Our city postal service moves parcels between depots and pick-up points and can no longer staff every round.
We are tendering for a driverless delivery van without a cab, for use on public streets.

1. Quantity: 3,000 a year. We want a middle-priced vehicle; purchase and upkeep are scored together.
2. It carries 800 kg in 5 m³ of closed, dry load space.
3. It is loaded by hand from either kerb: a clear opening at least 1,100 mm wide and 1,100 mm high, with the floor there no more than 600 mm above the road.
4. Over everything it is at most 3.9 m long, 1.55 m wide and 2.1 m high. It turns within 10 m between kerbs and clears 120 mm when laden.
5. Empty mass: at most 1,000 kg.
6. Laden, it runs at 40 km/h on the level and starts on a 20% ramp. Our street permit is for 8 kW of continuous drive power.
7. A laden round is 100 km. It recharges within 8 hours from a 230 V, 16 A supply.
8. Laden, it brakes at 5 m/s² or better, and stays put on the ramp with its power off.
9. It senses people and obstacles all round. A bystander can stop it by hand, and a push of 200 N against its front or rear stops it too.
10. It doesn't drive with a door open or unlocked. Anyone shut inside can get out without help or tools.
11. It works from -20 to +40 °C, in rain and road salt, and is washed with a hose.
12. It carries a 440 x 140 mm number plate at each end and has a towing point at the front.
13. Our own workshops change damaged outer panels with hand tools. Tyres, brakes, springs and dampers must be open-market items that we can tender for again.

## Design

**What the ramp and the kerb ask**

I plan for 880 kg empty, so 1,680 kg laden and about 4.1 kN a wheel on average. The load space is centred behind the middle of the wheelbase, which brings a rear wheel to about 4.7 kN. Starting on the ramp takes 1,680 x 9.81 x 0.196, plus 0.2 kN of rolling drag: 3.4 kN at the tyres. At 40 km/h on the level, rolling and air ask only about 0.3 kN, or 3.3 kW. The ramp therefore sets the torque, and the permitted 8 kW is ample for cruising.

**A low floor over a flat battery**

A self-supporting body would save mass, but its large welding jigs suit bigger volumes, and street damage would reach the structure. I take a ladder frame with a separate box. The rails are S355 channels, 100 x 50 x 4 mm. Half of the 1,430 kg that rides on the springs, spread over 3.3 m, gives at most about 1.2 kN m between the axles, and 62 MPa where the flanges are drilled. A threefold pothole load stays below 190 MPa.

The battery has ten modules, 96 V x 180 Ah = 17.3 kWh. In one row between the rails they would need 1,750 mm, and the steering gear and the rear anti-roll bar leave about 1,400. So they hang below the rails in two rows, in a tray 1,080 mm long, and the load floor comes to 515 mm.

The box is a welded frame of 40 mm aluminium tube with bonded aluminium skins and foam in the bays. Steel would eat into the mass limit.

**One motor on a rigid axle**

Hub motors would each have to give about 460 N m at wheel speed. One 8 kW motor with a bought 10.5:1 reducer does it with 110 N m peak: 110 x 10.5 x 0.95 = 1,097 N m, or 4.0 kN at a 273 mm tyre radius. At 40 km/h it turns at 4,080 rpm, within its 4,500.

Each hardened 42CrMo4 half shaft takes half the torque. At its 24.8 mm neck that is 183 MPa. Its outer bearing, a 3206, carries about 5.2 kN against a dynamic rating of 30 kN, which gives over 300,000 km of straight running.

The price is motor and reducer riding unsprung. The leaf springs are 125 N/mm each, so the van bounces at about 3 Hz laden and 4.5 Hz empty. That is a hard ride, which I accept for an axle that its springs alone guide. Rubber stops meet the axles after 30 mm of the 50 mm bump travel, and at the rear the payload already takes about 19 mm of that.

**Steering that springs can't disturb**

Wishbones would ride better but need more joints. The front axle is a beam on leaf springs, and the electric rack sits on the beam, so spring travel doesn't steer the wheels.

With the load stowed forward a front wheel bears about 4.1 kN, and turning it at a standstill takes about 0.8 x 4.1 kN x 72 mm = 240 N m. At full lock the two arms work at levers of 71 and 127 mm, so the rack needs 5.2 kN. That is just over its 5 kN rating and inside its 8 kN peak. Parking at full lock is therefore short-time duty. The 67 mm stroke turns the outer wheel 29 degrees.

**Stopping, and staying stopped**

Braking at 5 m/s² takes 1,680 x 5 x 0.273 = 2,290 N m. Pistons of 42 mm in front and 30 mm behind, at 102 mm radius and with a pad friction of 0.38, give about 32 N m per bar in all, so the actuator must reach 71 bar. Two thirds of the braking is in front. Self-locking motors in the rear calipers hold the van without power; the ramp asks 5.7 kN of clamping from each.

The stop button and the contact strips share two circuits. Either one alone cuts the traction supply and brakes. The rear strip lies on the bumper. The front one lies behind the skin, which hangs by its flanks so that it can give.

**Doors for a short side**

A one-piece sliding door for a 1,330 mm opening has only 1,155 mm of wall behind it. A roller shutter would take ceiling height. Two hinged leaves on each side fold back almost flat. The front leaf's rod turns two cams behind keepers and holds the rear leaf as well. A motor lock secures the handle, and switches report both leaves.

From inside, a knob frees the lock. The rod's friction brake drags with about 1.2 N m, so the 65 mm inside lever needs about 20 N. Both faces of a leaf are the same 3 mm ASA, so heat doesn't bow it.

**Eyes and computers in the nose**

A roof mast would add height and catch branches. Three lidars look out of a brow instead, and a fourth sits on the tail. Seven cameras and sixteen ultrasonic sensors fill in the sides and the near field. The computer stands in the nose with two fans of its own, and a third blows the warm air out through a duct.

**Shapes for 3,000 a year**

Big panels are vacuum formed in ASA, with draft and even walls; injection tools of that size would not pay. The small camera pods are moulded. Frame parts are sawn tube or laser-cut sheet, and brackets used many times per van are blanked in dies. Forging is kept for knuckles, spring seats, axle flanges and ends, rear hubs, door handles and the ends of the anti-roll bars. Springs, dampers, brakes, wheels and, apart from one circuit board, the electronics are bought.

**Building and mending it**

The frame is welded and coated. The axles go in from below, then the motor controller, charger, rear bumper and skirts. The nose frame follows with most of the other electronics, and the box is lowered onto two pins and held by six M12 bolts. Nose shells, battery, doors and wheels come last.

Cables and brake hoses lie in rubber combs between the rails, with slack loops to both axles. The white nose shells are unscrewed from inside the locked box, so nobody takes them off in the street. The front bumper is unscrewed from the wheel arches. The battery drops out on six bolts.

**Check against the tender**

1. Quantity: the processes suit it. Price: not costed.
2. Payload: to be tested; the frame, drive and brakes are sized for 800 kg. Volume: missed. The space measures 4.7 m³, because the walls, the raised floor over the front axle and the rear wheel housings take their share. The missing 0.3 m³, over a plan of 3.06 x 1.22 m, is 80 mm of height. The box, and the nose with it, must grow by about 90 mm, to 1.95 m over everything and so within the limit, at the cost of a higher centre of gravity.
3. Opening: met, 1,330 x 1,226 mm clear, floor at 515 mm.
4. Size: met, 3.50 m long, 1.40 m over the side pods, 1.86 m high, or 1.95 m with the taller box. Turning circle: met, about 9 m. Clearance: met, 151 mm under the damper stems, less the tyres' squash.
5. Mass: 880 kg estimated, without the changes this list calls for; to be weighed.
6. Speed, ramp and power: met by calculation, 4.0 kN against 3.4. The ramp takes about 94 N m from a motor rated at 35, so it can be climbed only for a short time; how long is to be tested.
7. Charging: met above freezing, 17.3 / 3.3 = 5.2 hours plus losses. Range: to be tested. Level running takes about 8 kWh at the wheels, which leaves 9 for losses, stops and computers.
8. Braking and parking: to be tested, at the pressure and clamping above.
9. Sensing: to be tested. The only stop button is on the right of the nose, a walk from the other side. The left of the nose and both rear corners each need one too, in the same two circuits. Stopping by a push: missed in part. Only the front bumper and the strip across the rear one feel it, not the nose or the box above them. Pressure-sensitive mats on the nose's face and the box's rear wall must join those circuits; their fit round cameras and lidars, and their price, have to be worked out. None of the changes this list calls for is in the model below yet, and it can't be released without them. I expect the front strip to open at 60 to 140 N; to be tested across the whole bumper.
10. Door interlock: provided for both sides. Escape: to be tested with the seals pressing.
11. Weather: missed in part. The battery has no heater, and LiFePO4 cells mustn't be charged in frost. It needs heating foils under its modules, which the charger runs before it charges and also meanwhile, so that the cells don't freeze again; their power, and the time they take from the 8 hours, have to be worked out. The 12 V battery has the same kind of cells and must be a type with its own heater. The rest is to be tested.
12. Plates: met. Towing point: met with an M16 socket behind a cap; the eye that screws into it still has to be added to the van's kit.
13. Open-market wear parts: met. Panels: met for nose, bumpers, skirts and whole door leaves, if the spares come with their tabs and ribs bonded on, but missed for the box, whose skins are bonded. These must be screwed on over sealing tape instead; whether the frame is stiff enough without the bond has to be worked out.

design.py (build123d, millimetres) builds the pieces and their assembly, and ends with product, the parts list, where each made piece names the folder of its shop programs. Its other words: bodies: what moves as one, the first standing still; joins: how the copies of a body hold; joints: a tree, each at 0 in the pose drawn; stops: copies that meet at the end of a range; loops: pins that close a linkage; couples: gears, screws, belts and cables; rolls: how it runs on the floor; springs: their two ends; cables: drawn only; order: each copy with the way it comes from, and how far; show: about six seconds of the product at work; along: threaded on before the wire is fixed; bends: pressed aside as the other moves; carries: the load of its use; yearly: how many are made in a year; spec: the ratings, loads, sizes and flows of such a product; drives: what moves each axis; tools: tool points with their payload; unit: two parts of one bought reducer or screw. Part 1 of 6:

FILE: design.py
"""The nose points to -y, the van's left is +x, and y = 0 is the front axle.
Body panels are drawn on the van's grid, all other pieces about their own origin."""

from functools import cache
from math import acos, asin, cos, degrees, hypot, pi, radians, sin, sqrt, tan

from build123d import *


# Van
HALF = 650
HEIGHT = 1850
WHEELBASE = 2100
TRACK = 1100
TYRE_R = 273  # 145/75 R13
TYRE_W = 144
RIM_R = 165
AXLE_Z = TYRE_R
ARCH_R = 330
ARCH_Z = 300
SILL_Z = 455
GAP = 2  # half a panel gap

# Nose and bumpers
WALL = 3
DRAFT = 3
EDGE_R = 9
BOND = 0.1  # film of adhesive
BOX_FRONT = -270
NOSE_REAR = BOX_FRONT - GAP
NOSE_TOP = 1864
NOSE_FOOT = 596
SEAM_Z = 1222
SEAM_SQUEEZE = 0.9
NOSE_RIB_T = 5
NOSE_RIBS = {"Foot rib": 632, "Seam rib": 1205, "Upper rib": 1335}  # heights of their top faces; the upper one lies above the computer's fans
NOSE_RIB_BACK = [(624, -365, 4), (560, -365, 8), (545, -395, 12), (260, -395, 60), (200, -430, 60)]  # half of the rear edge, which clears duct, cables and computer
CROWN_R = 4000
FACE_Y = -528
FACE_Z = 625
FACE_LEAN = 1.5
CREASE = (326, -514, FACE_Z)
FACET = 22
FACET_LEAN = 1.1
SHOULDER = ((645, -404, 1592), (481, -472, 1657), (560, -392, 1672))
TEMPLE = (647, -335)
TEMPLE_ANGLE = 33
BROW_Y = -528
BROW_Z = 1730
BROW_ROOT = (-501, 1642)
CHIN_Z = 1698
CHEEK = ((76, -527, CHIN_Z), (135, -526, BROW_Z), (50, -499, 1642))
SCOOP = (500, -430, 1818)
SCOOP_R = 225
SCOOP_DEPTH = 38
BEZEL = [(76, 1708, 15), (140, 1740, 40), (330, 1744, 10), (330, 1806, 20), (252, 1839, 30)]
BEZEL_T = 2.5
BROW_WINDOW = [(66, 1714, 9), (80, 1745, 9), (285, 1748, 9), (285, 1816, 9), (235, 1833, 9)]
LIDAR_POCKET = (0, 1774, 118, 106)  # x, z, width, height
SIDE_POCKET = (196, 1784, 124, 60)
POCKET_DEPTH = 26
POCKET_DRAFT = 8
CHIN_CAMERA_Z = 1672
POD_AT = (358, 1560)
SIDE_POD_AT = (-329, 1304)
SIDE_POD_H = 50
STOP_AT = (-364, 1250)
BADGE_Z = 928
BADGE_D = 146
BUMPER_Z = 196
BAND_Y = -508
LEDGE_Z = 485
LEDGE_SLOPE = 1.15
SHIELD_Y = -540
SHIELD_X = 475
LAMP_Z = 530
LAMP = (150, 72)
LAMP_WINDOW = (LAMP[0] - 14, LAMP[1] - 14, 9)
POD_HOLE = 40
LEAD_HOLE = 10
SOCKET_HOLE = 32.5  # M32
STOP_HOLE = 22.3  # IEC 60947-5-1
LAMP_STEPS = (88, 250)  # along the facet from the crease
LAMP_BEZEL = (328, 94, 8, (168, 5))  # length, height, corner radius, middle
TRIM_T = 2
PLATE = (440, 140)  # Chinese number plate, GA 36
PLATE_Z = 372
PLATE_HOLES = [(x, z) for x in (-115, 115) for z in (-55, 55)]
HOLDER_H = 22
SONAR_D = 20
CAMERA_D = 18
CAMERA_KEY = (2.5, 9.8)  # diameter and offset of the notch that clocks a camera
CAMERA_SCREW = (2.2, 6.5, 27)  # diameter, length and pitch of a pod camera's two screws
CAMERA_EAR = 2.5
CAMERA_PILOT = 1.8
BAND_SONARS = [(176, 524), (258, 533)]
SIDE_SONARS = [(-304, 535), (-352, 435)]
TOW_CAP = (-282, 398, 58, 66)
TAIL_Y = 2900
TAIL_SEAM = 2675
TAIL_RISE = (2415, 205, 8.5)  # y, z and angle of the rising underside
TAIL_LAMP_AT = (500, 385)
TAIL_SONARS = [(290, 330), (560, 330)]
TAIL_PLATE_Z = 379
TAIL_STRIP = (1190, 16, 296)  # length, height, middle above the floor
STAY_AT = (380, 395)  # the charge inlet and the rear camera sit where the stays back the bumper
STAY_SCREWS = (0, 76)
STAY_T = 5
SKIRT_Z = 188
STRIP = (398, 650, 9)  # lower edge, half length and depth of the skirt's sunken strip
SKIRT_SCREWS = (-625, -160, 160, 625)
SKIRT_HOLE = 13  # lets the skirt grow in the sun
SKIRT_SLEEVE = (6.4, 9)  # takes the screw's force off the plastic
SKIRT_WASHER = (6.4, 18, 1.6)  # ISO 7093
SKIRT_SONAR = 692
SKIRT_CAPS = (825, 1640)
FITTING_Z = 423
TAIL_MARKER = (2775, 410)  # y, z
MARKER_LEAD_Y = TAIL_MARKER[0] - 23  # ahead of the tail member
MARKER = (64, 22, 4)  # width, height, corner radius
TAIL_CAP_Y = 2712

# Box
BOX_REAR = 2870
SKIN = 1
EDGE_LEG = 30
LINER = 0.6
TUBE = 40
CRUSH_D = 20  # sleeves for bolts through aluminium tubes
CRUSH_BORE = 14
BEARER_WALL = 4
WASHER_T = 2.5  # ISO 7089 M12
ACCESS_D = 13  # lets a screw and its driver through the near wall of a tube
FLOOR_T = 15
DOOR_Y = WHEELBASE / 2
DOOR_Z = 1128
OPENING = (1330, 1256)
LEAF = (612, 1212, 43)
LEAF_GAP = 40
LEAF_X = 658
DOOR_LINER_T = WALL  # the same sheet as the leaf's face, so that heat and frost don't bow the door
STILE = (6, 292.5)  # thickness, and place from the leaf's middle
DOOR_STOP = (50, 40, 8)  # length, height, thickness
STOP_LAP = 15  # how far a door stop stands into the opening: the lower one is level with the floor
STOP_Y = DOOR_Y + 15
FIELD = (560, 276, 36)
SEAL_W = 44
SEAL_SQUEEZE = 1.8
HINGE_RISE = 524
HINGE_OUT = 705  # pin from the doors' meeting line
STRAP = (158, 54, 3)
STRAP_HOLES = (100, 135)
HINGE_BORE = 8.3
BRACKET_T = 2.5
BUFFER = (70, 30)  # from the pin, diameter
DOOR_SWINGS = (170, 176.6)  # a front leaf stops a hand's width short of the side camera
ROD_D = 14
ROD_DEPTH = 21
ROD_OUT = 66  # from the doors' meeting line
HANDLE = (245, 24, 10)
HANDLE_FLUTE = (6, 1.5, 120, 232)  # diameter, depth, and its ends from the rod
LOCK_AT = (82, -48)  # from the handle's hub
RAIN_STRIP = (1460, 28, 1790)  # length, reach, height above the floor
HOUSE_Z = 640  # top of the wheel housings
HOUSE_Y = 345
HOUSE_X = 440
BEARERS = (365, 820, 1280, 1735, 2465)
FLOOR_X = 608

# Blind rivet nut M6 with a reduced head
RIVET_NUT_HOLE = 9
RIVET_NUT_D = 6  # thread
RIVET_NUT_BODY = 8.9  # body diameter
RIVET_NUT_HEAD = 9.9  # head diameter
RIVET_NUT_HT = 0.6  # head thickness
RIVET_NUT_L = 14.5  # whole length before setting
RIVET_NUT_TL = 6.5  # threaded length, at the far end
RIVET_NUT_NECK = 7.2  # bore of the thin-walled neck

# Ladder frame
RAIL = (50, 100, 4)
RAIL_X = 270
RAIL_Z = 410
RAIL_ENDS = (-470, 2830)
RAIL_TOP, RAIL_FOOT = RAIL_Z + RAIL[1] / 2, RAIL_Z - RAIL[1] / 2
WEB_X = RAIL_X + RAIL[0] / 2
MOUNT_X = RAIL_X - 6
MEMBER = 50
MEMBER_PLAY = 1.5  # in the rails' windows, for tube that is supplied to 0.5 either way
MEMBER_X = 632
SKIRT_RAIL_T = 6
LEAD_X = 560  # the marker lamps' leads leave the cross member here
ROLL_Y = -300  # a cross member carries the anti-roll bar ahead of each axle
SHORT_MEMBERS = (ROLL_Y, WHEELBASE + ROLL_Y)
LONG_MEMBERS = (560, 1050, 1540)
TAIL_MEMBERS = (2510, 2790)
BEAM = (640, 40, 80)
BEAM_Z = 405
STRIP_LINE = [(-606, -391), (-486, -439.5), (-468, -479), (-325, -537)]  # half of the front contact strip's tip, which lies on the back of the bumper's skin
STRIP_SIZE = (20, 24)  # depth, height
STRIP_CARRIER = (12, 36, 4)  # behind the tip, width, thickness
STRIP_SCREWS = [(x, -499) for x in (-305, -100, 100, 305)]
STRIP_SLOT = (6.6, 14.6)  # the carrier is set to the skin by a gauge on the bumper's fixings, 4 either way
TRAY_AT = (458, 300)  # x, z

# Loom: each cable has a lane (x, diameter) in the combs; a paired lane is there on both sides
LOOM_Z = RAIL_TOP - 13  # between the cross members and the floor bearers
LOOM_BAR = 20
LOOM_BAR_PLAY = 1
LOOM_BARS = (190, 770, 1330, 2170)
LOOM_BAR_Z = (MEMBER - LOOM_BAR) / 2
COMB_T = 6
PAIRED_LANES = {"front hose": (228, 6), "wheel speed": (212, 6), "door switch": (168, 4), "lock": (152, 4), "rear hose": (136, 6), "parking": (120, 6), "side sonar": (104, 4), "stop": (88, 4), "marker": (72, 4), "rear sonar": (56, 4)}
LANES = PAIRED_LANES | {"96 V": (190, 20), "12 V": (-190, 10), "steering": (36, 12), "signal lamps": (18, 4), "CAN": (4, 4), "camera": (-10, 4), "coil": (-24, 4), "tail lamps": (-40, 4), "rear lidar": (-202, 5)}
BOARD_LANES = [-300 - 16 * k for k in range(12)]  # beside the equipment panel
HOSE_CLAMP = (30, 36, 30, 20, 13.5)  # DIN 3015-3: length, width, height, bore pitch, bore height
HOSE_CLAMPS = (-30, 1925)
GLANDS = {"lock": 550, "door switch": 580}  # heights in the front step
CLIP_Z = 5.5

# Suspension
TRAVEL = 50
AXLE_D = 60
AXLE_WALL = 8
SPRING_W = 60
SPRING_T = 6
SPRING_LEAVES = (400, 345, 280, 215, 150)  # half lengths; 715 MPa and 2.9 degrees of wind-up in a laden stop at 0.7 g
SPRING_FLAT = 60
SPRING_DROP = 53  # top leaf under the axle's centre
BUSH_D = 30
SLEEVE_D = 38
SHACKLE = 60
SHACKLE_Z = RAIL_FOOT - SLEEVE_D / 2
EYE_Z = SHACKLE_Z - SHACKLE
EYE_Y = SPRING_LEAVES[0]
BUSH_L = SPRING_W + 4
SPRING_Z = AXLE_Z - SPRING_DROP
CLAMP_Z = SPRING_Z - SPRING_T * len(SPRING_LEAVES)
CLAMP_T = 12
U_BOLTS = (74, 72)
DAMPER_AT = (75, -80)  # from the spring's middle
DAMPER_L = 160
BUMP_STOP = (50, 45, 22)  # diameter, height, length of its stud
BUMP_SQUEEZE = 20  # at full bump, where spring and stop together bear 3.5 times the laden load
BUMP_Z = AXLE_Z + AXLE_D / 2 + TRAVEL - BUMP_SQUEEZE + BUMP_STOP[1]
CUSHION = (36, 10, 16)  # diameter, fitted height, neck
ROLL_BAR = (30, 185, 45)  # diameter, half width, bend radius: about 32 kN m/rad
ROLL_FLAT = (44, 0.4 * ROLL_BAR[0], 1.96 * ROLL_BAR[0])  # length, thickness and width of its forged ends
ROLL_HOLE = 12.2
ROLL_BUSH = (32, 28, 24)  # width, centre height, radius
ROLL_LIP = 4
ROLL_BUSH_X = ROLL_BAR[1] - ROLL_BAR[2] - ROLL_BUSH[0] / 2 - ROLL_LIP
ROLL_SCREWS = (0, 84)
ROLL_PAD_T = 12
ROLL_Z = RAIL_Z - MEMBER / 2 - ROLL_PAD_T - ROLL_BUSH[1]
LINK = (80, 32)  # centres, width
LINK_X = ROLL_BAR[1] + ROLL_FLAT[1] / 2
LINK_Y = -60  # from the axle

# Wheel ends, measured outward from the wheel's middle plane
HUB_FACE = 25
HUB_D = 126
PILOT_D = 56
STUDS = [(50, 0), (0, 50), (-50, 0), (0, -50)]  # 4 x M12 on PCD 100
DISC = (230, -10, 1, 6)  # diameter, inner face, outer face, hat thickness
CARRIER_FACE = -45
CARRIER_T = 8
HUB_SCREWS = (76, 52)
CALIPER_LUGS = [(78, 52), (78, -52)]
BEARING = (30, 62, 23.8)  # 3206
OIL_SEAL = (40, 52, 7)  # DIN 3760; spline and shaft pass through its lip with room
SEAL_RING = (BEARING[0], OIL_SEAL[0], 17)  # the lip runs on it; it stands between the bearing and the shaft's shoulder
SHAFT_D = 38
SHAFT_FILLET = BEARING[0] / 10  # 340 MPa in the notch in a hard laden bend
SHAFT_WAY = SHAFT_D + 2  # bore of the housing's forged ends
SPLINE = (1, 26, 0.8)  # module, teeth, profile shift: automotive involute spline JIS D 2001, 28 x 26 x 1, side fit
SPLINE_PLAY = 0.03  # backlash
HUB_PIN = (4, 28, 59)  # ISO 8752 through the castle nut: diameter, length, place
SENSOR_AT = (-46, 0)
ENCODER_Z = -24
ENCODER_BORE = 49.9  # its sheet-steel sleeve is 0.1 tight on the hub

# Steering
PIN_X = 442
PIN_LEAN = 12  # king pin inclination, which leaves a scrub radius of 50
CASTER = 5  # the whole beam is turned in its seats, for a trail of 24, which outlasts the springs' wind-up
PIN_D = 22
BEAM_EYE = (64, 95.8)
PIN_GROOVE = (9.5, 6)  # radius and half width, for the set screw
FORK = (50, 77)  # inner and outer face of each ear
PIN_END = 70
PIN_SEAT = (PIN_D + 0.04, 46)  # diameter and half length of the pin's middle, which is pressed into the beam's eye
PIN_CAP_T = 5
THRUST_WASHER = (42, 2)
THRUST_CORD = 2.5  # O-ring round each thrust washer, squeezed by a sixth between eye and ear
FORK_FLOOR = 35  # the ears are milled this far from the pin
KNUCKLE_WEB = 20
ARM = (-30, 130, 16)  # ball from the king pin, thickness
RACK_Y = 122
RACK_X = 215
RACK_STROKE = 67
RACK_SEAT = 70
RACK_SCREWS = (124, 68)
BALL_W = 16  # rod end M12, ISO 12240-4
BALL_SPACER = 4  # lets a rod end tilt through its 13 degrees

# Drive
STAGES = ((41, 123), (48, 168))  # pitch diameters, 3 x 3.5 = 10.5 : 1
CASE_X = 90
O_RING = (53, 3)  # ISO 3601, squeezed by a sixth between spigot and bore
O_GROOVE = (53, 4, 8)  # diameter, from, to
TUBE_PILOT = 58
TUBE_SEAT = 13
CASE_SCREWS = (74, 74)
MOTOR_AT = (-15, 190)  # flange, distance behind the axle
MOTOR = (176, 228)
MOTOR_SCREWS = (148, 148)

# Traction battery
PACK = (880, 1080, 145)
PACK_Z = 195
PACK_T = 3
PACK_LIP = 28
PACK_BEND = 4
RIB_H = 100
PACK_RAIL = (70, TUBE, 300)  # width, height, middle above the floor
PACK_BOLT_X = 490
MODULE = (370, 165, 112)
MODULE_X = 215
MODULE_PITCH = 175
MODULE_ROWS = [-440 + k * MODULE_PITCH for k in range(5)]
MODULE_EAR = 199
POLE = MODULE_X - MODULE_PITCH / 2
BAR = (30, 12)
GEAR_Y = MODULE_ROWS[-1] + MODULE_PITCH
GEAR_T = 8
SOCKETS = [(x, 95) for x in (110, -110, -220)]  # in the rear wall
SERVICE_AT = (379, 50)  # the service plug, in the right wall a hand's length behind the skirt's lower edge

# Nose frame
NOSE_TUBE = 30
POST_Y = -290
POST_TOP = 1845
NOSE_BARS = (490, 572, 730, 1140, 1400, 1545)  # two for each shell
FOOT = (50, 130, 12)
FOOT_SCREWS = (POST_Y - 45, POST_Y + 45)
FOOT_SLOT = (19, 13)  # across the rail, for the spacing of the welded feet
TIE_HOLE = 13  # lets a tie screw lie 3.5 off the post's middle any way
TIE_WASHER = (6.6, 22, 2)  # ISO 7094
BAR_Y = POST_Y - NOSE_TUBE
BAR_FACE = BAR_Y - NOSE_TUBE / 2
PANEL_T = 5
SHELF_Z = 1718
CARRIER_BOLTS = (1635, 1685)
TAB = (45, 40, 4)
TAB_HOLE = 85  # from the shell, which leaves room for a driver beside the box's wall
TAIL_TAB_HOLES = (50, 26)
PANEL_SIZE = (560, 875)
NOSE_SEAL = (12, 1.8)  # section, squeeze
DUCT = (110, 54, 1.5)  # flat ventilation duct
DUCT_FOOT = 610
ANTENNA = (70, 18)
ANTENNA_AT = (325, -360, 1832)  # under the nose's plastic top, with no metal above it
BOARD = (190, 110, 1.6)
BOARD_HOLES = [(x, y) for x in (-90, 90) for y in (-50, 50)] + [(-53, -26), (21, -26)]  # the last two back the row of plugs
PLUG_Y = -45
BOARD_PLUGS = {"FEED": (-81, 1), "DOORS": (-69, 2), "STOP": (-55, 1), "COIL": (-43, 1), "LEFT": (-30, 1), "RIGHT": (-17, 1), "TAIL": (-2, 3), "LOCK_L": (13, 1), "LOCK_R": (30, 1), "BRAKES": (47, 2), "CAN": (59, 1), "12 V": (76, 1)}  # x, number of cables
STANDOFF = 10


# Sketch and feature helpers

UP = (Align.CENTER, Align.CENTER, Align.MIN)
X, Y, Z = Vector(1, 0, 0), Vector(0, 1, 0), Vector(0, 0, 1)
SIDES = (1, -1)
CUT = Mode.SUBTRACT


def sind(a):
    return sin(radians(a))


def cosd(a):
    return cos(radians(a))


def tand(a):
    return tan(radians(a))


def outline(points):
    """A face through corners (u, v) or (u, v, radius)."""
    spots, edges, ends = [Vector(*p[:2]) for p in points], [], []
    for k, p in enumerate(spots):
        a, b = (spots[k - 1] - p).normalized(), (spots[(k + 1) % len(spots)] - p).normalized()
        r, half = points[k][2] if len(points[k]) > 2 else 0, radians(a.get_angle(b)) / 2
        ends.append((p + a * (r / tan(half)), p + b * (r / tan(half))))
        if r:
            edges.append(Edge.make_three_point_arc(ends[-1][0], p + (a + b).normalized() * (r / sin(half) - r), ends[-1][1]))
    edges += [Edge.make_line(ends[k - 1][1], e[0]) for k, e in enumerate(ends) if (ends[k - 1][1] - e[0]).length > 1e-6]
    return Face(Wire(edges))


def both_sides(points):
    """A half outline, completed by its mirror image."""
    return [*points, *((-p[0], *p[1:]) for p in reversed(points))]


def oblong(w, h, r=0, at=(0, 0)):
    return [(at[0] + i * w / 2, at[1] + j * h / 2, r) for i, j in ((-1, -1), (1, -1), (1, 1), (-1, 1))]


def grid(w, h):
    return [(i * w / 2, j * h / 2) for i in (SIDES if w else (0,)) for j in (SIDES if h else (0,))]


def bent(points, t, r):
    """The section of a bent sheet: one face runs through the points, the metal lies to its left, r is the inside radius."""
    spots = [Vector(*p) for p in points]
    ways = [(b - a).normalized() for a, b in zip(spots, spots[1:])]
    near, far = [], []
    for p, a, b in zip(spots, [ways[0], *ways], [*ways, ways[-1]]):
        turn = a.cross(b).Z
        q = p + Z.cross(a + b) * (t / (1 + a.dot(b)))
        radii = (0, 0) if abs(turn) < 1e-9 else (r + t, r) if turn > 0 else (r, r + t)
        near.append((p.X, p.Y, radii[0]))
        far.append((q.X, q.Y, radii[1]))
    return near + far[::-1]


def span(axis, a, b):
    """Sketch plane and way for a feature from a to b along "x" (sketched in y, z), "y" (in x, z), "z" (in x, y) or a plane's normal."""
    if isinstance(axis, Plane):
        return axis.offset(a), axis.z_dir * (b - a)
    return {"x": (Plane.YZ.offset(a), X * (b - a)), "y": (Plane.XZ.offset(-a), Y * (b - a)), "z": (Plane.XY.offset(a), Z * (b - a))}[axis]


def pad(points, axis, a, b, mode=Mode.ADD):
    """Extrudes an outline."""
    plane, way = span(axis, a, b)
    extrude(plane * outline(points), amount=way.length, dir=way.normalized(), mode=mode)


def rounds(spots, d, axis, a, b, mode=Mode.ADD):
    """Extrudes a circle at each spot."""
    plane, way = span(axis, a, b)
    extrude(Sketch([plane * Pos(*p) * Face(Wire.make_circle(d / 2)) for p in spots]), amount=way.length, dir=way.normalized(), mode=mode)


def holes(spots, d, axis, a, b):
    rounds(spots, d, axis, a, b, CUT)


def spin(points, mode=Mode.ADD, place=Location()):
    """Revolves an outline of (radius, z) about z."""
    revolve(place * (Plane.XZ * outline(points)), Axis.Z.located(place), mode=mode)


def trim(point, normal, inset=0, pair=False):
    """Takes off what lies beyond a plane, moved in by inset; with pair, beyond its mirror image too."""
    for s in SIDES[: 1 + pair]:
        p, n = Vector(point), Vector(normal)
        split(bisect_by=Plane((s * p.X, p.Y, p.Z), z_dir=(s * n.X, n.Y, n.Z)).offset(-inset), keep=Keep.BOTTOM)


def at(point, z=Z, x=None):
    """The place of a piece whose own z, and x, point these ways."""
    z = Vector(z).normalized()
    x = Vector(x) if x is not None else Z.cross(z) if abs(z.Z) < 0.99 else X
    return Location(Plane(Vector(point), x_dir=x, z_dir=z))


def upright(part):
    return [e for e in part.edges() if abs(e.tangent_at(0.5).Z) > 0.9]


def mirrored(part, about=Plane.YZ):
    with BuildPart() as other:
        add(part.mirror(about))
    return other.part


def square_tube(w, h, wall, length, along_x=(), along_y=()):
    """A sawn tube about z; cross holes are given as (d, spots)."""
    with BuildPart() as tube:
        pad(oblong(w, h, 1.5 * wall), "z", -length / 2, length / 2)
        pad(oblong(w - 2 * wall, h - 2 * wall, wall / 2), "z", -length / 2, length / 2, CUT)
        for d, spots in along_x:
            holes(spots, d, "x", -w, w)
        for d, spots in along_y:
            holes(spots, d, "y", -h, h)
    return tube.part


def ring(bore, d, a, b):
    with BuildPart() as part:
        rounds([(0, 0)], d, "z", a, b)
        holes([(0, 0)], bore, "z", a, b)
    return part.part


def plate(points, t, *bores):
    """A flat piece on z = 0; bores are (d, spots)."""
    with BuildPart() as part:
        pad(points, "z", 0, t)
        for d, spots in bores:
            holes(spots, d, "z", 0, t)
    return part.part


def hexagon(flats):
    return [(flats / sqrt(3) * cosd(a), flats / sqrt(3) * sind(a)) for a in range(0, 360, 60)]


def steps(*rows):
    """The outline of a solid of revolution from rows of (diameter, from, to)."""
    return [(0, rows[0][1]), *(p for d, a, b in rows for p in ((d / 2, a), (d / 2, b))), (0, rows[-1][2])]


# Standard parts

ORIGIN = [(0, 0)]
FLATS = {6: 10, 8: 13, 10: 16, 12: 18, 18: 22, 20: 30, 22: 26, 32: 41}
PITCH = {3: 0.5, 5: 0.8, 6: 1, 8: 1.25, 10: 1.5, 12: 1.75, 16: 2}


def shank(d, length):
    return [(0, -length), (d / 2 - min(0.6, 0.12 * d), -length), (d / 2, min(0.6, 0.12 * d) - length), (d / 2, 0)]


def cap_screw(d, length):
    head, key = {5: (8.5, 4), 6: (10, 5), 8: (13, 6), 10: (16, 8), 12: (18, 10)}[d]
    with BuildPart() as screw:
        spin([*shank(d, length), (head / 2, 0), (head / 2, 0.9 * d), (head / 2 - 0.09 * d, d), (0, d)])
        pad(hexagon(key), "z", 0.45 * d, d, CUT)
    return screw.part


def button_screw(d, length):
    head, high, key = {3: (5.7, 1.65, 2), 5: (9.5, 2.75, 3), 6: (10.5, 3.3, 4)}[d]
    with BuildPart() as screw:
        spin([*shank(d, length), (head / 2, 0), (head / 2, 0.25 * high), (0.62 * key, high), (0, high)])
        pad(hexagon(key), "z", 0.4 * high, high, CUT)
    return screw.part


def tapping_screw(d, length):
    with BuildPart() as screw:
        spin([(0, -length), (d / 2, 0.8 * d - length), (d / 2, 0), (0.95 * d, 0), (0.95 * d, 0.83 * d, 0.5 * d), (0, 0.83 * d)])
        pad(hexagon(0.7 * d), "z", 0.35 * d, d, CUT)
    return screw.part


def hex_bolt(d, length):
    with BuildPart() as bolt:
        spin([*shank(d, length), (0, 0)])
        pad(hexagon(FLATS[d]), "z", 0, 0.625 * d)
    return bolt.part


def plain_nut(d, high):
    return plate(hexagon(FLATS[d]), high, (d, ORIGIN))


def lock_nut(d):
    body, high = {6: (5.2, 7), 8: (6.8, 9.2), 10: (8.4, 11.4), 12: (10.8, 14.4)}[d]
    with BuildPart() as nut:
        pad(hexagon(FLATS[d]), "z", 0, body)
        rounds(ORIGIN, 0.87 * FLATS[d], "z", body, high)
        holes(ORIGIN, d, "z", 0, high)
    return nut.part


CLINCH = {6: (8.7, 11, 4)}
CLINCH_POST = (7.1, 6)  # self-clinching standoff M5


def clinch_nut(d):
    neck, body, high = CLINCH[d]
    with BuildPart() as nut:
        spin(steps((neck, -0.9, 0), (body, 0, high)))
        holes(ORIGIN, d, "z", -1, high)
    return nut.part


def make_rivet_nut_nut():
    with BuildPart() as nut:
        Cylinder(RIVET_NUT_HEAD / 2, RIVET_NUT_HT, align=(Align.CENTER, Align.CENTER, Align.MIN))
        Cylinder(RIVET_NUT_BODY / 2, RIVET_NUT_L - RIVET_NUT_HT, align=(Align.CENTER, Align.CENTER, Align.MAX))
        chamfer(nut.faces().sort_by(Axis.Z)[0].edges(), 0.4)
        with Locations((0, 0, (RIVET_NUT_HT - RIVET_NUT_L) / 2 - 0.3)):
            with PolarLocations(RIVET_NUT_BODY / 2, 24):  # straight knurl
                Box(0.3, 0.06 * RIVET_NUT_BODY, RIVET_NUT_L - RIVET_NUT_HT - 0.6, mode=Mode.SUBTRACT)
        Cylinder(RIVET_NUT_D / 2, 3 * RIVET_NUT_L, mode=Mode.SUBTRACT)
        with Locations((0, 0, RIVET_NUT_HT - RIVET_NUT_L + RIVET_NUT_TL)):  # the neck that folds
            Cylinder(RIVET_NUT_NECK / 2, RIVET_NUT_L, align=(Align.CENTER, Align.CENTER, Align.MIN), mode=Mode.SUBTRACT)
    return nut.part


def o_ring(bore, cord):
    with BuildPart() as part:
        Torus((bore + cord) / 2, cord / 2)
    return part.part


def cable_gland():
    with BuildPart() as gland:
        spin([(0, -8), (6, -8), (6, 5.5), (8.35, 5.5), (8.35, 16), (6, 22), (0, 22)])
        pad(hexagon(15), "z", 0, 3.5)
        holes(ORIGIN, 4, "z", -8, 22)
    return gland.part


def set_screw(d, length):
    with BuildPart() as screw:
        spin([*shank(d, length), (0, 0)])
        pad(hexagon(d / 2), "z", -d / 2, 0, CUT)
    return screw.part


# Nose, bumpers and skirts. Each form is a solid; the same form, inset by the wall, is the room inside and the forming tool.

FLANK = Plane((HALF, NOSE_REAR, 0), x_dir=(sind(DRAFT), cosd(DRAFT), 0), z_dir=(cosd(DRAFT), -sind(DRAFT), 0))
FACET_WAY = Vector(sind(FACET), -cosd(FACET), 0)
BEHIND = NOSE_REAR + 40  # the forms run on past the trim line


def on_flank(side, y, z):
    """A place on the outside of the nose's side wall."""
    return at((side * (HALF - (NOSE_REAR - y) * tand(DRAFT)), y, z), (side * cosd(DRAFT), -sind(DRAFT), 0))


def on_face(x, z):
    """A place on the crowned, leaning front face."""
    return Pos(0, FACE_Y, FACE_Z) * Rot(-FACE_LEAN, 0, 0) * Pos(0, CROWN_R, z - FACE_Z) * Rot(0, 0, degrees(asin(x / CROWN_R))) * at((0, -CROWN_R, 0), -Y)


def on_band(side, step):
    """A place on the slanted part of the lamp band."""
    return at((side * (CREASE[0] + step * cosd(FACET)), BAND_Y + step * sind(FACET), LAMP_Z), (side * FACET_WAY.X, FACET_WAY.Y, 0))


def nose_trunk(inset):
    with BuildPart() as trunk:
        pad(oblong(1400, 400, at=(0, BEHIND - 200)), "z", NOSE_FOOT - 30, 1760)
        with Locations(Pos(0, FACE_Y, FACE_Z) * Rot(-FACE_LEAN, 0, 0) * Pos(0, CROWN_R, 0)):
            Cylinder(CROWN_R - inset, 3000, mode=Mode.INTERSECT)
        trim(FLANK.origin, FLANK.z_dir, inset, pair=True)
        trim(CREASE, FACET_WAY - Z * tand(FACET_LEAN), inset, pair=True)
    return trunk.part


def brow_section(foot, inset):
    """The brow's front and its sloping underside, as radii about the crown's axis."""
    slope = (BROW_ROOT[0] - BROW_Y) / (foot - BROW_ROOT[1])
    front, knee = CROWN_R - inset, foot + inset * (hypot(1, slope) - 1) / slope
    return [(CROWN_R - 400, 1610), (front - slope * (knee - 1610), 1610), (front, knee), (front, 1900), (CROWN_R - 400, 1900)]


BROW_AXIS = Pos(0, BROW_Y + CROWN_R, 0)
CHIN_SLOPE = (BROW_ROOT[0] - BROW_Y) / (CHIN_Z - BROW_ROOT[1])
CHIN_CAMERA = at((0, BROW_Y + CHIN_SLOPE * (CHIN_Z - CHIN_CAMERA_Z), CHIN_CAMERA_Z), (0, -1, -CHIN_SLOPE))
FRONT_PODS = [on_face(s * POD_AT[0], POD_AT[1]) * Pos(0, 0, BOND) * Rot(0, 0, 90 - 90 * s) for s in SIDES]
SIDE_PODS = [on_flank(s, *SIDE_POD_AT) * Pos(0, 0, BOND) for s in SIDES]
STOP_BUTTON = on_flank(-1, *STOP_AT)


def pierce(places, d, depth=12):
    """Holes square to a shell."""
    with Locations(*places):
        Cylinder(d / 2, depth, mode=CUT)


def camera_key(place):
    return [place * Pos(0, CAMERA_KEY[1])]


def camera_screws(place):
    return [place * Pos(*p) for p in grid(CAMERA_SCREW[2], 0)]


def camera_seat(place):
    """A pod's camera goes in from outside, and two screws clock it."""
    pierce([place], CAMERA_D + 0.5, 9)
    pierce(camera_screws(place), CAMERA_PILOT, 9)


@cache
def upper_nose_form(inset):
    temple_way = Vector(sind(TEMPLE_ANGLE), -cosd(TEMPLE_ANGLE), 0)
    with BuildPart() as scoop:
        deep = SCOOP_R + inset
        spin([(0, -170), (deep - SCOOP_DEPTH - 12, -170), (deep + (SCOOP_DEPTH + 12) / 3, 30), (0, 30)], place=Pos(Vector(SCOOP) + temple_way * (SCOOP_R - SCOOP_DEPTH)))
        trim(SCOOP, Z * cosd(40) - temple_way * sind(40), -inset)
        fillet(scoop.edges().filter_by(GeomType.CIRCLE, reverse=True).filter_by(GeomType.LINE, reverse=True), 8 + inset)
    with BuildPart() as head:
        pad(oblong(1400, 400, at=(0, BEHIND - 200)), "z", 1615, 1890)
        spin(brow_section(BROW_Z, inset), Mode.INTERSECT, BROW_AXIS)
        trim(FLANK.origin, FLANK.z_dir, inset, pair=True)
        trim((*TEMPLE, 0), temple_way, inset, pair=True)
        trim((0, NOSE_REAR, NOSE_TOP), (0, -sind(DRAFT), cosd(DRAFT)), inset)
        fillet([e for e in head.edges() if e.center().Y < BEHIND - 1 and e.center().Z > 1616], 12 - inset)
        add([scoop.part, scoop.part.mirror(Plane.YZ)], mode=CUT)
    with BuildPart() as chin:
        pad(oblong(400, BROW_Z + 12 - 1625, at=(0, (BROW_Z + 12 + 1625) / 2)), "y", BROW_Y - 10, BROW_Y + 60)
        spin(brow_section(CHIN_Z, inset), Mode.INTERSECT, BROW_AXIS)
        a, b, c = map(Vector, CHEEK)
        trim(a, (c - a).cross(b - a), inset, pair=True)
    with BuildPart() as form:
        add(nose_trunk(inset))
        trim((0, 0, SEAM_Z - 30), -Z)
        a, b, c = map(Vector, SHOULDER)
        trim(a, (c - a).cross(b - a), inset, pair=True)
        fillet([e for e in form.edges() if e.center().Y < BEHIND - 1 and SEAM_Z < e.center().Z < 1755], 16 - inset)
        add(head.part)
        add(chin.part)
    return form.part


def make_upper_nose():
    with BuildPart() as shell:
        add(upper_nose_form(0))
        pad(oblong(1400, 400, at=(0, NOSE_REAR - 200)), "z", SEAM_Z + GAP, 1900, Mode.INTERSECT)
        add(upper_nose_form(WALL), mode=CUT)
        pad(both_sides(BROW_WINDOW), "y", BROW_Y - 5, BROW_Y + 22, CUT)
        pierce([CHIN_CAMERA], CAMERA_D + 0.5)
        pierce(camera_key(CHIN_CAMERA), CAMERA_KEY[0])
        pierce(FRONT_PODS + SIDE_PODS, POD_HOLE)
        pierce([STOP_BUTTON], STOP_HOLE)
    return shell.part


def seam_band(inset, top):
    with BuildPart() as band:
        add(nose_trunk(inset))
        pad(oblong(1400, 400, at=(0, NOSE_REAR - 200)), "z", SEAM_Z - GAP - SEAM_SQUEEZE, top, Mode.INTERSECT)
        fillet([e for e in upright(band) if e.center().Y < NOSE_REAR - 1], 16 - inset)
    return band.part


def make_seam_seal():
    """An angle section, stuck inside the upper shell; its short leg fills the seam."""
    with BuildPart() as strip:
        add([seam_band(1, SEAM_Z + GAP), seam_band(WALL, SEAM_Z + 10)])
        add(seam_band(WALL + 2, SEAM_Z + 10), mode=CUT)
        trim((0, BOX_FRONT - NOSE_SEAL[0], 0), Y)
    return strip.part


@cache
def lower_nose_form(inset):
    tuck = 25
    with BuildPart() as form:
        add(nose_trunk(inset))
        trim((0, 0, SEAM_Z + 30), Z)
        trim(CREASE, FACET_WAY - Z * tand(tuck), inset, pair=True)
        edge = CROWN_R - inset / cosd(tuck)
        spin([(0, -100), (edge - 100 * tand(tuck), -100), (edge + 700 * tand(tuck), 700), (0, 700)], Mode.INTERSECT, Pos(0, FACE_Y + CROWN_R, FACE_Z))
        fillet([e for e in form.edges() if abs(e.center().X) > 630 and e.center().Y < -350 and abs(e.tangent_at(0.5).Z) > 0.5], 16 - inset)
    return form.part


def make_lower_nose():
    with BuildPart() as shell:
        add(lower_nose_form(0))
        pad(oblong(1400, 400, at=(0, NOSE_REAR - 200)), "z", NOSE_FOOT + GAP, SEAM_Z - GAP, Mode.INTERSECT)
        add(lower_nose_form(WALL), mode=CUT)
    return shell.part


def nose_rib(z):
    """Bonded across the inside of a shell's face and facets, it carries wind and a leaning hand out to the flanks."""
    rise = z - FACE_Z
    with BuildPart() as rib:
        pad(both_sides([(NOSE_RIB_BACK[0][0], FACE_Y), *NOSE_RIB_BACK]), "z", -NOSE_RIB_T, 0)
        rounds([(0, FACE_Y + rise * tand(FACE_LEAN) + CROWN_R)], 2 * (CROWN_R - WALL), "z", -NOSE_RIB_T, 0, Mode.INTERSECT)
        trim(CREASE, FACET_WAY, WALL + rise * tand(FACET_LEAN), pair=True)
    return rib.part


def make_foot_rib():
    return nose_rib(NOSE_RIBS["Foot rib"])


def make_seam_rib():
    return nose_rib(NOSE_RIBS["Seam rib"])


def make_upper_rib():
    return nose_rib(NOSE_RIBS["Upper rib"])


POCKETS = [LIDAR_POCKET, *((s * SIDE_POCKET[0], *SIDE_POCKET[1:]) for s in SIDES)]


def funnel(pocket, grow, past, mode=Mode.ADD):
    """One of the bezel's sensor pockets."""
    x, z, w, h = pocket
    ends = [(BROW_Y - 10, grow + 10 * tand(POCKET_DRAFT)), (BROW_Y + POCKET_DEPTH + past, grow - (POCKET_DEPTH + past) * tand(POCKET_DRAFT))]
    loft([Plane.XZ.offset(-y) * outline(oblong(w + 2 * g, h + 2 * g, 14 + g, (x, z))) for y, g in ends], ruled=True, mode=mode)


def brow_drum(proud, mode):
    spin([(0, 1600), (CROWN_R + proud, 1600), (CROWN_R + proud, 1950), (0, 1950)], mode, BROW_AXIS)


def make_brow_bezel():
    with BuildPart() as bezel:
        pad(both_sides(BEZEL), "y", BROW_Y - 10, BROW_Y + 30)
        brow_drum(0, CUT)
        for pocket in POCKETS:
            funnel(pocket, BEZEL_T, 0)
        brow_drum(BEZEL_T, Mode.INTERSECT)
        for pocket in POCKETS:
            funnel(pocket, 0, 1, CUT)
    return bezel.part


POD_WALL = 2.5
LENS_WALL = 4  # takes the camera's screws
POD_LENS = at((-26, 0, 19), (-sind(52), 0, cosd(52)))
SIDE_POD_LENS = at((36, 2, 31), (cosd(24), 0, sind(24)))
RIGHT_POD_LENS = Pos(0, 2 * SIDE_POD_LENS.position.Y) * Rot(0, 0, 180) * SIDE_POD_LENS
PLATE_POD = at((0, BAND_Y - BOND, 500), -Y)
PLATE_POD_SEAT = ((0, LEDGE_Z + 1 - PLATE_POD.position.Z, 0), (0, -LEDGE_SLOPE, -1))
PLATE_POD_LENS = at((0, -11, 52), (0, -sind(15), cosd(15)), X)


@cache
def front_pod_form(inset):
    with BuildPart() as form:
        pad(oblong(200, 100), "z", -40, 60)
        trim((-12, 0, 38), (sind(30), 0, cosd(30)), inset)
        for s in SIDES:
            trim((0, s * 31, 0), (0, s * cosd(10), sind(10)), inset)
        fillet([e for e in form.edges() if -35 < e.center().Z < 55 and abs(e.tangent_at(0.5).X) > 0.7], 20 - inset)
        trim(POD_LENS.position, POD_LENS.z_axis.direction, inset * LENS_WALL / POD_WALL)
        fillet([e for e in form.faces().filter_by(Plane(POD_LENS))[0].edges() if e.center().Z > -39], 5 - inset)
    return form.part


def face_drum(mode, proud=0):
    """The nose's crown under a piece that is bonded to it."""
    rounds([(0, -CROWN_R)], 2 * (CROWN_R + proud), "y", -200, 200, mode)


def make_front_pod():
    with BuildPart() as pod:
        add(front_pod_form(0))
        face_drum(CUT)
        add(front_pod_form(POD_WALL), mode=CUT)
        camera_seat(POD_LENS)
    return pod.part


@cache
def side_pod_form(inset):
    with BuildPart() as form:
        pad(oblong(200, 260), "z", -12, SIDE_POD_H - inset)
        trim(SIDE_POD_LENS.position, SIDE_POD_LENS.z_axis.direction, inset * LENS_WALL / POD_WALL)
        trim((-52, 0, 0), (-cosd(14), 0, sind(14)), inset)
        trim((0, 42, 0), (0, cosd(16), sind(16)), inset)
        trim((20, -70, 0), (-0.45, -0.62, 0.55), inset)
        trim((0, -72, 0), (0, -cosd(38), sind(38)), inset)
        fillet([e for e in form.edges() if e.center().Z > -11], 7 - inset)
    return form.part


def make_left_pod():
    with BuildPart() as pod:
        add(side_pod_form(0))
        trim((0, 0, 0), -Z)
        add(side_pod_form(POD_WALL), mode=CUT)
        camera_seat(SIDE_POD_LENS)
    return pod.part


def make_right_pod():
    return mirrored(make_left_pod())


@cache
def plate_pod_form(inset):
    with BuildPart() as form:
        pad(oblong(100, 120), "z", -12, 80)
        trim(PLATE_POD_LENS.position, PLATE_POD_LENS.z_axis.direction, inset * LENS_WALL / POD_WALL)
        trim((28, 0, 0), (cosd(5), 0, sind(5)), inset, pair=True)
        trim((0, 20, 0), (0, cosd(10), sind(10)), inset)
        trim((0, -38, 0), (0, -cosd(DRAFT), sind(DRAFT)), inset)
        fillet([e for e in form.edges() if e.center().Z > -11], 6 - inset)
    return form.part


def make_plate_pod():
    with BuildPart() as pod:
        add(plate_pod_form(0))
        trim((0, 0, 0), -Z)
        trim(*PLATE_POD_SEAT)
        add(plate_pod_form(POD_WALL), mode=CUT)
        camera_seat(PLATE_POD_LENS)
    return pod.part


@cache
def holder_form(inset):
    with BuildPart() as form:
        extrude(Plane.XY.offset(-5) * outline(oblong(PLATE[0] + 16 - 2 * inset, PLATE[1] + 6 - 2 * inset, 12 - inset)), HOLDER_H + 5 - inset, dir=Z, taper=DRAFT)
    return form.part


def make_plate_holder():
    with BuildPart() as holder:
        add(holder_form(0))
        trim((0, 0, 0), -Z)
        add(holder_form(POD_WALL), mode=CUT)
        with Locations(*PLATE_HOLES):
            Cone(5.4, 5.8, HOLDER_H - 1, align=UP)
            Cone(3.55, 3.3, HOLDER_H, align=UP, mode=CUT)
    return holder.part


def make_number_plate():
    with BuildPart() as plate:
        pad(oblong(*PLATE, 10), "z", 0, SKIN)
        for spot in PLATE_HOLES:
            pad(oblong(20, 6.6, 3.3, spot), "z", 0, SKIN, CUT)
    return plate.part


def make_tow_cap():
    with BuildPart() as cap:
        pad(oblong(*TOW_CAP[2:], 12), "z", 0, 2)
        spin([(18, 0), (18.2, -7), (19.5, -7), (20.5, -WALL - 0.6), (19.9, -WALL - 0.1), (20, 0)])
    return cap.part


def make_badge():
    with BuildPart() as badge:
        rounds([(0, 0)], BADGE_D, "z", 0, 2)
    return badge.part

def make_lamp_bezel():
    """Frames a pair of headlamps; x runs along the facet from the crease."""
    with BuildPart() as bezel:
        pad(oblong(*LAMP_BEZEL), "z", -TRIM_T / 2, TRIM_T / 2)
        for step in LAMP_STEPS:
            pad(oblong(LAMP[0] + 2, LAMP[1] + 2, 10, (step, 0)), "z", -TRIM_T, TRIM_T, CUT)
    return bezel.part


def make_marker_bezel():
    w, h, r = MARKER
    with BuildPart() as bezel:
        pad(oblong(92, 50, 6), "z", 0, TRIM_T)
        pad(oblong(w + 2, h + 2, r + 1), "z", 0, TRIM_T, CUT)
    return bezel.part


def make_tail_cap():
    return plate(oblong(20, 52, 6), TRIM_T)


def make_skirt_cap():
    return plate(oblong(32, 40, 8), TRIM_T)


HEADLAMPS = [on_band(s, step) for s in SIDES for step in LAMP_STEPS]
FRONT_SONARS = [*(at((s * x, BAND_Y, z), -Y) for s in SIDES for x, z in BAND_SONARS), *(on_flank(s, y, z) for s in SIDES for y, z in SIDE_SONARS)]
FRONT_PLATE = at((0, SHIELD_Y, PLATE_Z), -Y)
TOW_COVER = at((TOW_CAP[0], SHIELD_Y, TOW_CAP[1]), -Y)


@cache
def front_bumper_form(inset):
    fronts = ((-Y, False), (FACET_WAY / cosd(FACET), True))
    crease = Vector(CREASE[0], BAND_Y, LEDGE_Z)
    with BuildPart() as shield:
        pad(oblong(1400, 300, at=(0, SHIELD_Y + inset + 150)), "z", 100, 600)
        trim((0, -420, 0), Y)
        trim((CREASE[0], SHIELD_Y, 0), FACET_WAY, inset, pair=True)
        trim((SHIELD_X, -480, 0), (cosd(20), -sind(20), 0), inset, pair=True)
        trim((0, SHIELD_Y, BUMPER_Z + 6), (0, -sind(DRAFT), -cosd(DRAFT)), inset)
        for way, pair in fronts:
            trim(crease - Z * 3, way + Z * LEDGE_SLOPE, inset, pair)
        fillet([e for e in shield.edges() if e.center().Z < 250 and abs(e.tangent_at(0.5).Y) > 0.8], 80 - inset)
        fillet([e for e in shield.edges() if e.bounding_box().max.Y < -440], EDGE_R - inset)
    with BuildPart() as ledge:
        pad(oblong(1400, 300, at=(0, SHIELD_Y + 2 + inset + 150)), "z", 410, 500)
        trim((0, -365, 0), Y)
        trim((CREASE[0], SHIELD_Y + 2, 0), FACET_WAY, inset, pair=True)
        trim((634, -385, 0), (cosd(25), -sind(25), 0), inset, pair=True)
        for way, pair in fronts:
            trim(crease, way + Z * LEDGE_SLOPE, inset, pair)
            trim(crease - Z * 62, way - Z * 1.3, inset, pair)
        fillet([e for e in ledge.edges() if 411 < e.center().Z < 499 and e.center().Y < -366], EDGE_R - inset)
    with BuildPart() as form:
        pad(oblong(1400, BEHIND - BAND_Y - inset, at=(0, (BEHIND + BAND_Y + inset) / 2)), "z", 100, NOSE_FOOT + 30)
        trim(FLANK.origin, FLANK.z_dir, inset, pair=True)
        trim(crease, FACET_WAY, inset, pair=True)
        trim((HALF, NOSE_REAR, 405), FLANK.z_dir - Z * tand(8), inset, pair=True)
        trim((0, NOSE_REAR, BUMPER_Z - 10), (0, -sind(DRAFT), -cosd(DRAFT)), inset)
        fillet([e for e in form.edges() if e.center().Z < 250 and abs(e.tangent_at(0.5).Y) > 0.8], 65 - inset)
        fillet([e for e in form.edges() if e.bounding_box().max.Y < -300 and e.center().Z < NOSE_FOOT], 12 - inset)
        add(shield.part)
        add(ledge.part)
    return form.part


def wheel_arch(y, a, b):
    """Cuts the arch of the wheel at y: a half circle on upright sides."""
    pad([(y - ARCH_R, 100), (y + ARCH_R, 100), (y + ARCH_R, ARCH_Z + ARCH_R, ARCH_R), (y - ARCH_R, ARCH_Z + ARCH_R, ARCH_R)], "x", a, b, CUT)


def lamp_windows(places):
    for place in places:
        pad(oblong(*LAMP_WINDOW), Plane(place), -6, 3, CUT)


def make_front_bumper():
    with BuildPart() as shell:
        add(front_bumper_form(0))
        pad(oblong(1400, 400, at=(0, NOSE_REAR - 200)), "z", 100, NOSE_FOOT - GAP, Mode.INTERSECT)
        add(front_bumper_form(WALL), mode=CUT)
        wheel_arch(0, -700, 700)
        lamp_windows(HEADLAMPS)
        pierce(FRONT_SONARS, SONAR_D + 0.5)
        pierce([PLATE_POD], LEAD_HOLE)
        pierce([TOW_COVER], POD_HOLE)
        pierce([FRONT_PLATE * Pos(*p) for p in PLATE_HOLES], 6.6)
    return shell.part


TAIL_LAMPS = [at((s * TAIL_LAMP_AT[0], TAIL_Y, TAIL_LAMP_AT[1]), Y) for s in SIDES]
REAR_SONARS = [at((s * x, TAIL_Y, z), Y) for s in SIDES for x, z in TAIL_SONARS]
REAR_PLATE = at((0, TAIL_Y, TAIL_PLATE_Z), Y)
REAR_CAMERA, CHARGE_INLET = (at((s * STAY_AT[0], TAIL_Y, STAY_AT[1]), Y) for s in SIDES)
KEY_SWITCH = at((STAY_AT[0], TAIL_Y, 325), Y)
STAY_FIXINGS = [p * Pos(*spot) for p in (REAR_CAMERA, CHARGE_INLET) for spot in grid(*STAY_SCREWS)]
PLATE_LAMPS = [at((s * 250, TAIL_Y, 400), Y) for s in SIDES]
TAIL_STRIP_LEADS = [at((s * 470, TAIL_Y, TAIL_STRIP[2]), Y) for s in SIDES]
TAIL_UNDER = ((0, *TAIL_RISE[:2]), (0, sind(TAIL_RISE[2]), -cosd(TAIL_RISE[2])))


def on_tail_flank(side, y, z):
    return at((side * (HALF - (y - TAIL_SEAM) * tand(DRAFT)), y, z), (side * cosd(DRAFT), sind(DRAFT), 0))


TAIL_MARKERS = [on_tail_flank(s, *TAIL_MARKER) for s in SIDES]
MARKER_LEADS = [on_tail_flank(s, MARKER_LEAD_Y, TAIL_MARKER[1]) for s in SIDES]


@cache
def rear_bumper_form(inset):
    with BuildPart() as form:
        pad(oblong(1400, 260, at=(0, TAIL_Y - inset - 130)), "z", 100, SILL_Z + 30)
        trim((HALF, TAIL_SEAM, 0), (cosd(DRAFT), sind(DRAFT), 0), inset, pair=True)
        trim(*TAIL_UNDER, inset)
        fillet([e for e in upright(form) if e.center().Y > TAIL_SEAM], 35 - inset)
        fillet([e for e in form.edges() if e.center().Y > TAIL_SEAM and e.center().Z < 300], EDGE_R - inset)
    return form.part


def make_rear_bumper():
    with BuildPart() as shell:
        add(rear_bumper_form(0))
        pad(oblong(1400, 400, at=(0, TAIL_SEAM + GAP + 200)), "z", 100, SILL_Z - GAP, Mode.INTERSECT)
        add(rear_bumper_form(WALL), mode=CUT)
        lamp_windows(TAIL_LAMPS)
        pierce(REAR_SONARS, SONAR_D + 0.5)
        pierce([REAR_CAMERA], CAMERA_D + 0.5)
        pierce(camera_key(REAR_CAMERA), CAMERA_KEY[0])
        pierce(MARKER_LEADS + PLATE_LAMPS + TAIL_STRIP_LEADS, LEAD_HOLE)
        pierce(STAY_FIXINGS, SKIRT_HOLE)
        pierce([CHARGE_INLET], SOCKET_HOLE)
        pierce([KEY_SWITCH], STOP_HOLE)
        pierce([REAR_PLATE * Pos(*p) for p in PLATE_HOLES], 6.6)
    return shell.part


@cache
def side_skirt_form(inset):
    """About the middle of the wheelbase."""
    low, half, depth = STRIP
    with BuildPart() as form:
        pad(oblong(80, 1640, at=(HALF - inset - 40, 0)), "z", 100, SILL_Z + 30)
        trim((HALF, 0, SKIRT_Z + 40), (cosd(35), 0, -sind(35)), inset)
        fillet(form.edges().filter_by(Axis.Y).group_by(Axis.X)[-1].sort_by(Axis.Z)[0], 14 - inset)
        ends = [(HALF - depth - inset, inset * 0.4), (HALF + 1 - inset, inset * 0.4 + depth + 1)]
        loft([Plane.YZ.offset(x) * outline(both_sides([(half - 12 + g, low + 6 - g, 6 + g), (half + 16 + g * 1.3, SILL_Z + 40)])) for x, g in ends], ruled=True, mode=CUT)
        for x, r in ((HALF - inset, 6 - inset), (ends[0][0], 3 + inset)):
            fillet([e for e in form.edges().filter_by_position(Axis.X, x - 0.01, x + 0.01) if abs(e.center().Y) < half + 50 and low - 10 < e.center().Z < SILL_Z + 29], r)
    return form.part


def make_side_skirt():
    with BuildPart() as shell:
        add(side_skirt_form(0))
        pad(oblong(200, 1600, at=(HALF, 0)), "z", SKIRT_Z, SILL_Z - GAP, Mode.INTERSECT)
        add(side_skirt_form(WALL), mode=CUT)
        for s in SIDES:
            wheel_arch(s * WHEELBASE / 2, 500, 700)
        holes([(y, FITTING_Z) for y in SKIRT_SCREWS], SKIRT_HOLE, "x", 630, 660)
        holes([(s * SKIRT_SONAR, FITTING_Z) for s in SIDES], SONAR_D + 0.5, "x", 630, 660)
        holes([(0, FITTING_Z)], LEAD_HOLE, "x", 630, 660)
    return shell.part


@cache
def rear_skirt_form(inset):
    with BuildPart() as form:
        pad(oblong(70, 380, at=(HALF - inset - 35, TAIL_SEAM - 160)), "z", 100, SILL_Z + 30)
        trim((HALF, *TAIL_RISE[:2]), Vector(TAIL_UNDER[1]) + X * tand(DRAFT), inset)
        fillet(form.faces().sort_by(Axis.X)[-1].edges().sort_by(Axis.Z)[0], EDGE_R - inset)
    return form.part


def make_left_rear_skirt():
    with BuildPart() as shell:
        add(rear_skirt_form(0))
        pad(oblong(60, 320, at=(HALF, TAIL_SEAM - GAP - 160)), "z", 100, SILL_Z - GAP, Mode.INTERSECT)
        add(rear_skirt_form(WALL), mode=CUT)
        wheel_arch(WHEELBASE, 500, 700)
    return shell.part


def make_right_rear_skirt():
    return mirrored(make_left_rear_skirt())


# Ladder frame


RAIL_MOUNTS = [(MOUNT_X - RAIL_X, y) for y in BEARERS]  # for the box's pins and bolts, drilled in the welded frame


def make_rail():
    """The jig holds each cross tube against its window's front edge, and the weld closes the gap."""
    w, h, t = RAIL
    window = lambda size, play, r, y, z: oblong(size + play, size + play, r, (y + play / 2, z))
    with BuildPart() as rail:
        pad(bent([(-w / 2, -h / 2), (w / 2, -h / 2), (w / 2, h / 2), (-w / 2, h / 2)], t, 2 * t), "y", *RAIL_ENDS)
        for y in SHORT_MEMBERS + LONG_MEMBERS + TAIL_MEMBERS:
            pad(window(MEMBER, MEMBER_PLAY, 3, y, 0), "x", 0, w, CUT)
        for y in LOOM_BARS:  # the other rail is the same piece turned over
            for s in SIDES:
                pad(window(LOOM_BAR, LOOM_BAR_PLAY, 2, y, s * LOOM_BAR_Z), "x", 0, w, CUT)
        holes(RAIL_MOUNTS, 13, "z", -h, h)  # the lower flange's holes pass the driver
        for y in FOOT_SCREWS:
            pad(oblong(*FOOT_SLOT, FOOT_SLOT[1] / 2, (MOUNT_X - RAIL_X, y)), "z", -h, h, CUT)
        holes([(MOUNT_X - RAIL_X, y) for y in HOSE_CLAMPS], 6.6, "z", -h, h)
    return rail.part


GUSSETS = (-EYE_Y, EYE_Y, WHEELBASE - EYE_Y, WHEELBASE + EYE_Y - 21)


def make_rail_gusset():
    """Ties the rail's flanges together over a spring's end."""
    half = RAIL[1] / 2 - RAIL[2] - 0.1
    return plate([(0, 10 - half, 3), (10, -half, 3), (42, -half, 3), (42, half, 3), (10, half, 3), (0, half - 10, 3)], RAIL[2])


def make_loom_bar():
    return square_tube(LOOM_BAR, LOOM_BAR, 2, 2 * WEB_X + 16)


def comb(lanes):
    """A rubber strip; each cable is pressed through a slit into a hole of its size."""
    left, right = min(x for x, _ in lanes) - 12, max(x for x, _ in lanes) + 12
    with BuildPart() as strip:
        pad([(left, -28, 3), (right, -28, 3), (right, 12, 3), (left, 12, 3)], "z", 0, COMB_T)
        for x, d in lanes:
            holes([(x, 0)], d, "z", 0, COMB_T)
            pad(oblong(0.6 * d, 12, at=(x, 6)), "z", 0, COMB_T, CUT)
    return strip.part


def make_loom_comb():
    return comb([*LANES.values(), *((-x, d) for x, d in PAIRED_LANES.values())])


def make_board_comb():
    return comb([(x, 4) for x in BOARD_LANES])


def make_hose_clamp():
    length, wide, high, pitch, rise = HOSE_CLAMP
    with BuildPart() as clamp:
        pad(oblong(length, wide, 2), "z", 0, high)
        holes([(s * pitch / 2, rise) for s in SIDES], 6, "x", -length, length)
        holes(ORIGIN, 6.6, "z", 0, high)
    return clamp.part


def make_cable_clip():
    with BuildPart() as clip:
        pad(oblong(14, 20, 2), "z", 0, 1.5)
        pad(oblong(8, 10), "z", 0, 9)
        holes([(0, CLIP_Z)], 4, "y", -5, 5)
        pad(oblong(3, 10), "z", CLIP_Z, 9, CUT)
    return clip.part


def make_earth_stud():
    with BuildPart() as stud:
        spin(steps((9, 0, 1), (8, 1, 20)))
    return stud.part


TERMINAL_END = (23.5, 0, 3.75)


def make_ring_terminal():
    with BuildPart() as terminal:
        pad([(-6.5, -6.5, 6), (14, -6.5, 4), (14, 6.5, 4), (-6.5, 6.5, 6)], "z", 0, 2)
        rounds([TERMINAL_END[1:]], 7.4, "x", 12.5, TERMINAL_END[0])
        holes(ORIGIN, 8.4, "z", 0, 2)
    return terminal.part


def make_short_member():
    return square_tube(MEMBER, MEMBER, 3, 2 * WEB_X + 16)


def make_long_member():
    return square_tube(MEMBER, MEMBER, 3, 2 * MEMBER_X, along_x=[(LEAD_HOLE, grid(0, 2 * LEAD_X))])


NOSE_TAB_X = HALF - (NOSE_REAR - BAR_FACE) * tand(DRAFT) - WALL / cosd(DRAFT)
TAIL_TAB_X = HALF - (TAIL_MEMBERS[1] + MEMBER / 2 - TAIL_SEAM) * tand(DRAFT) - WALL / cosd(DRAFT)
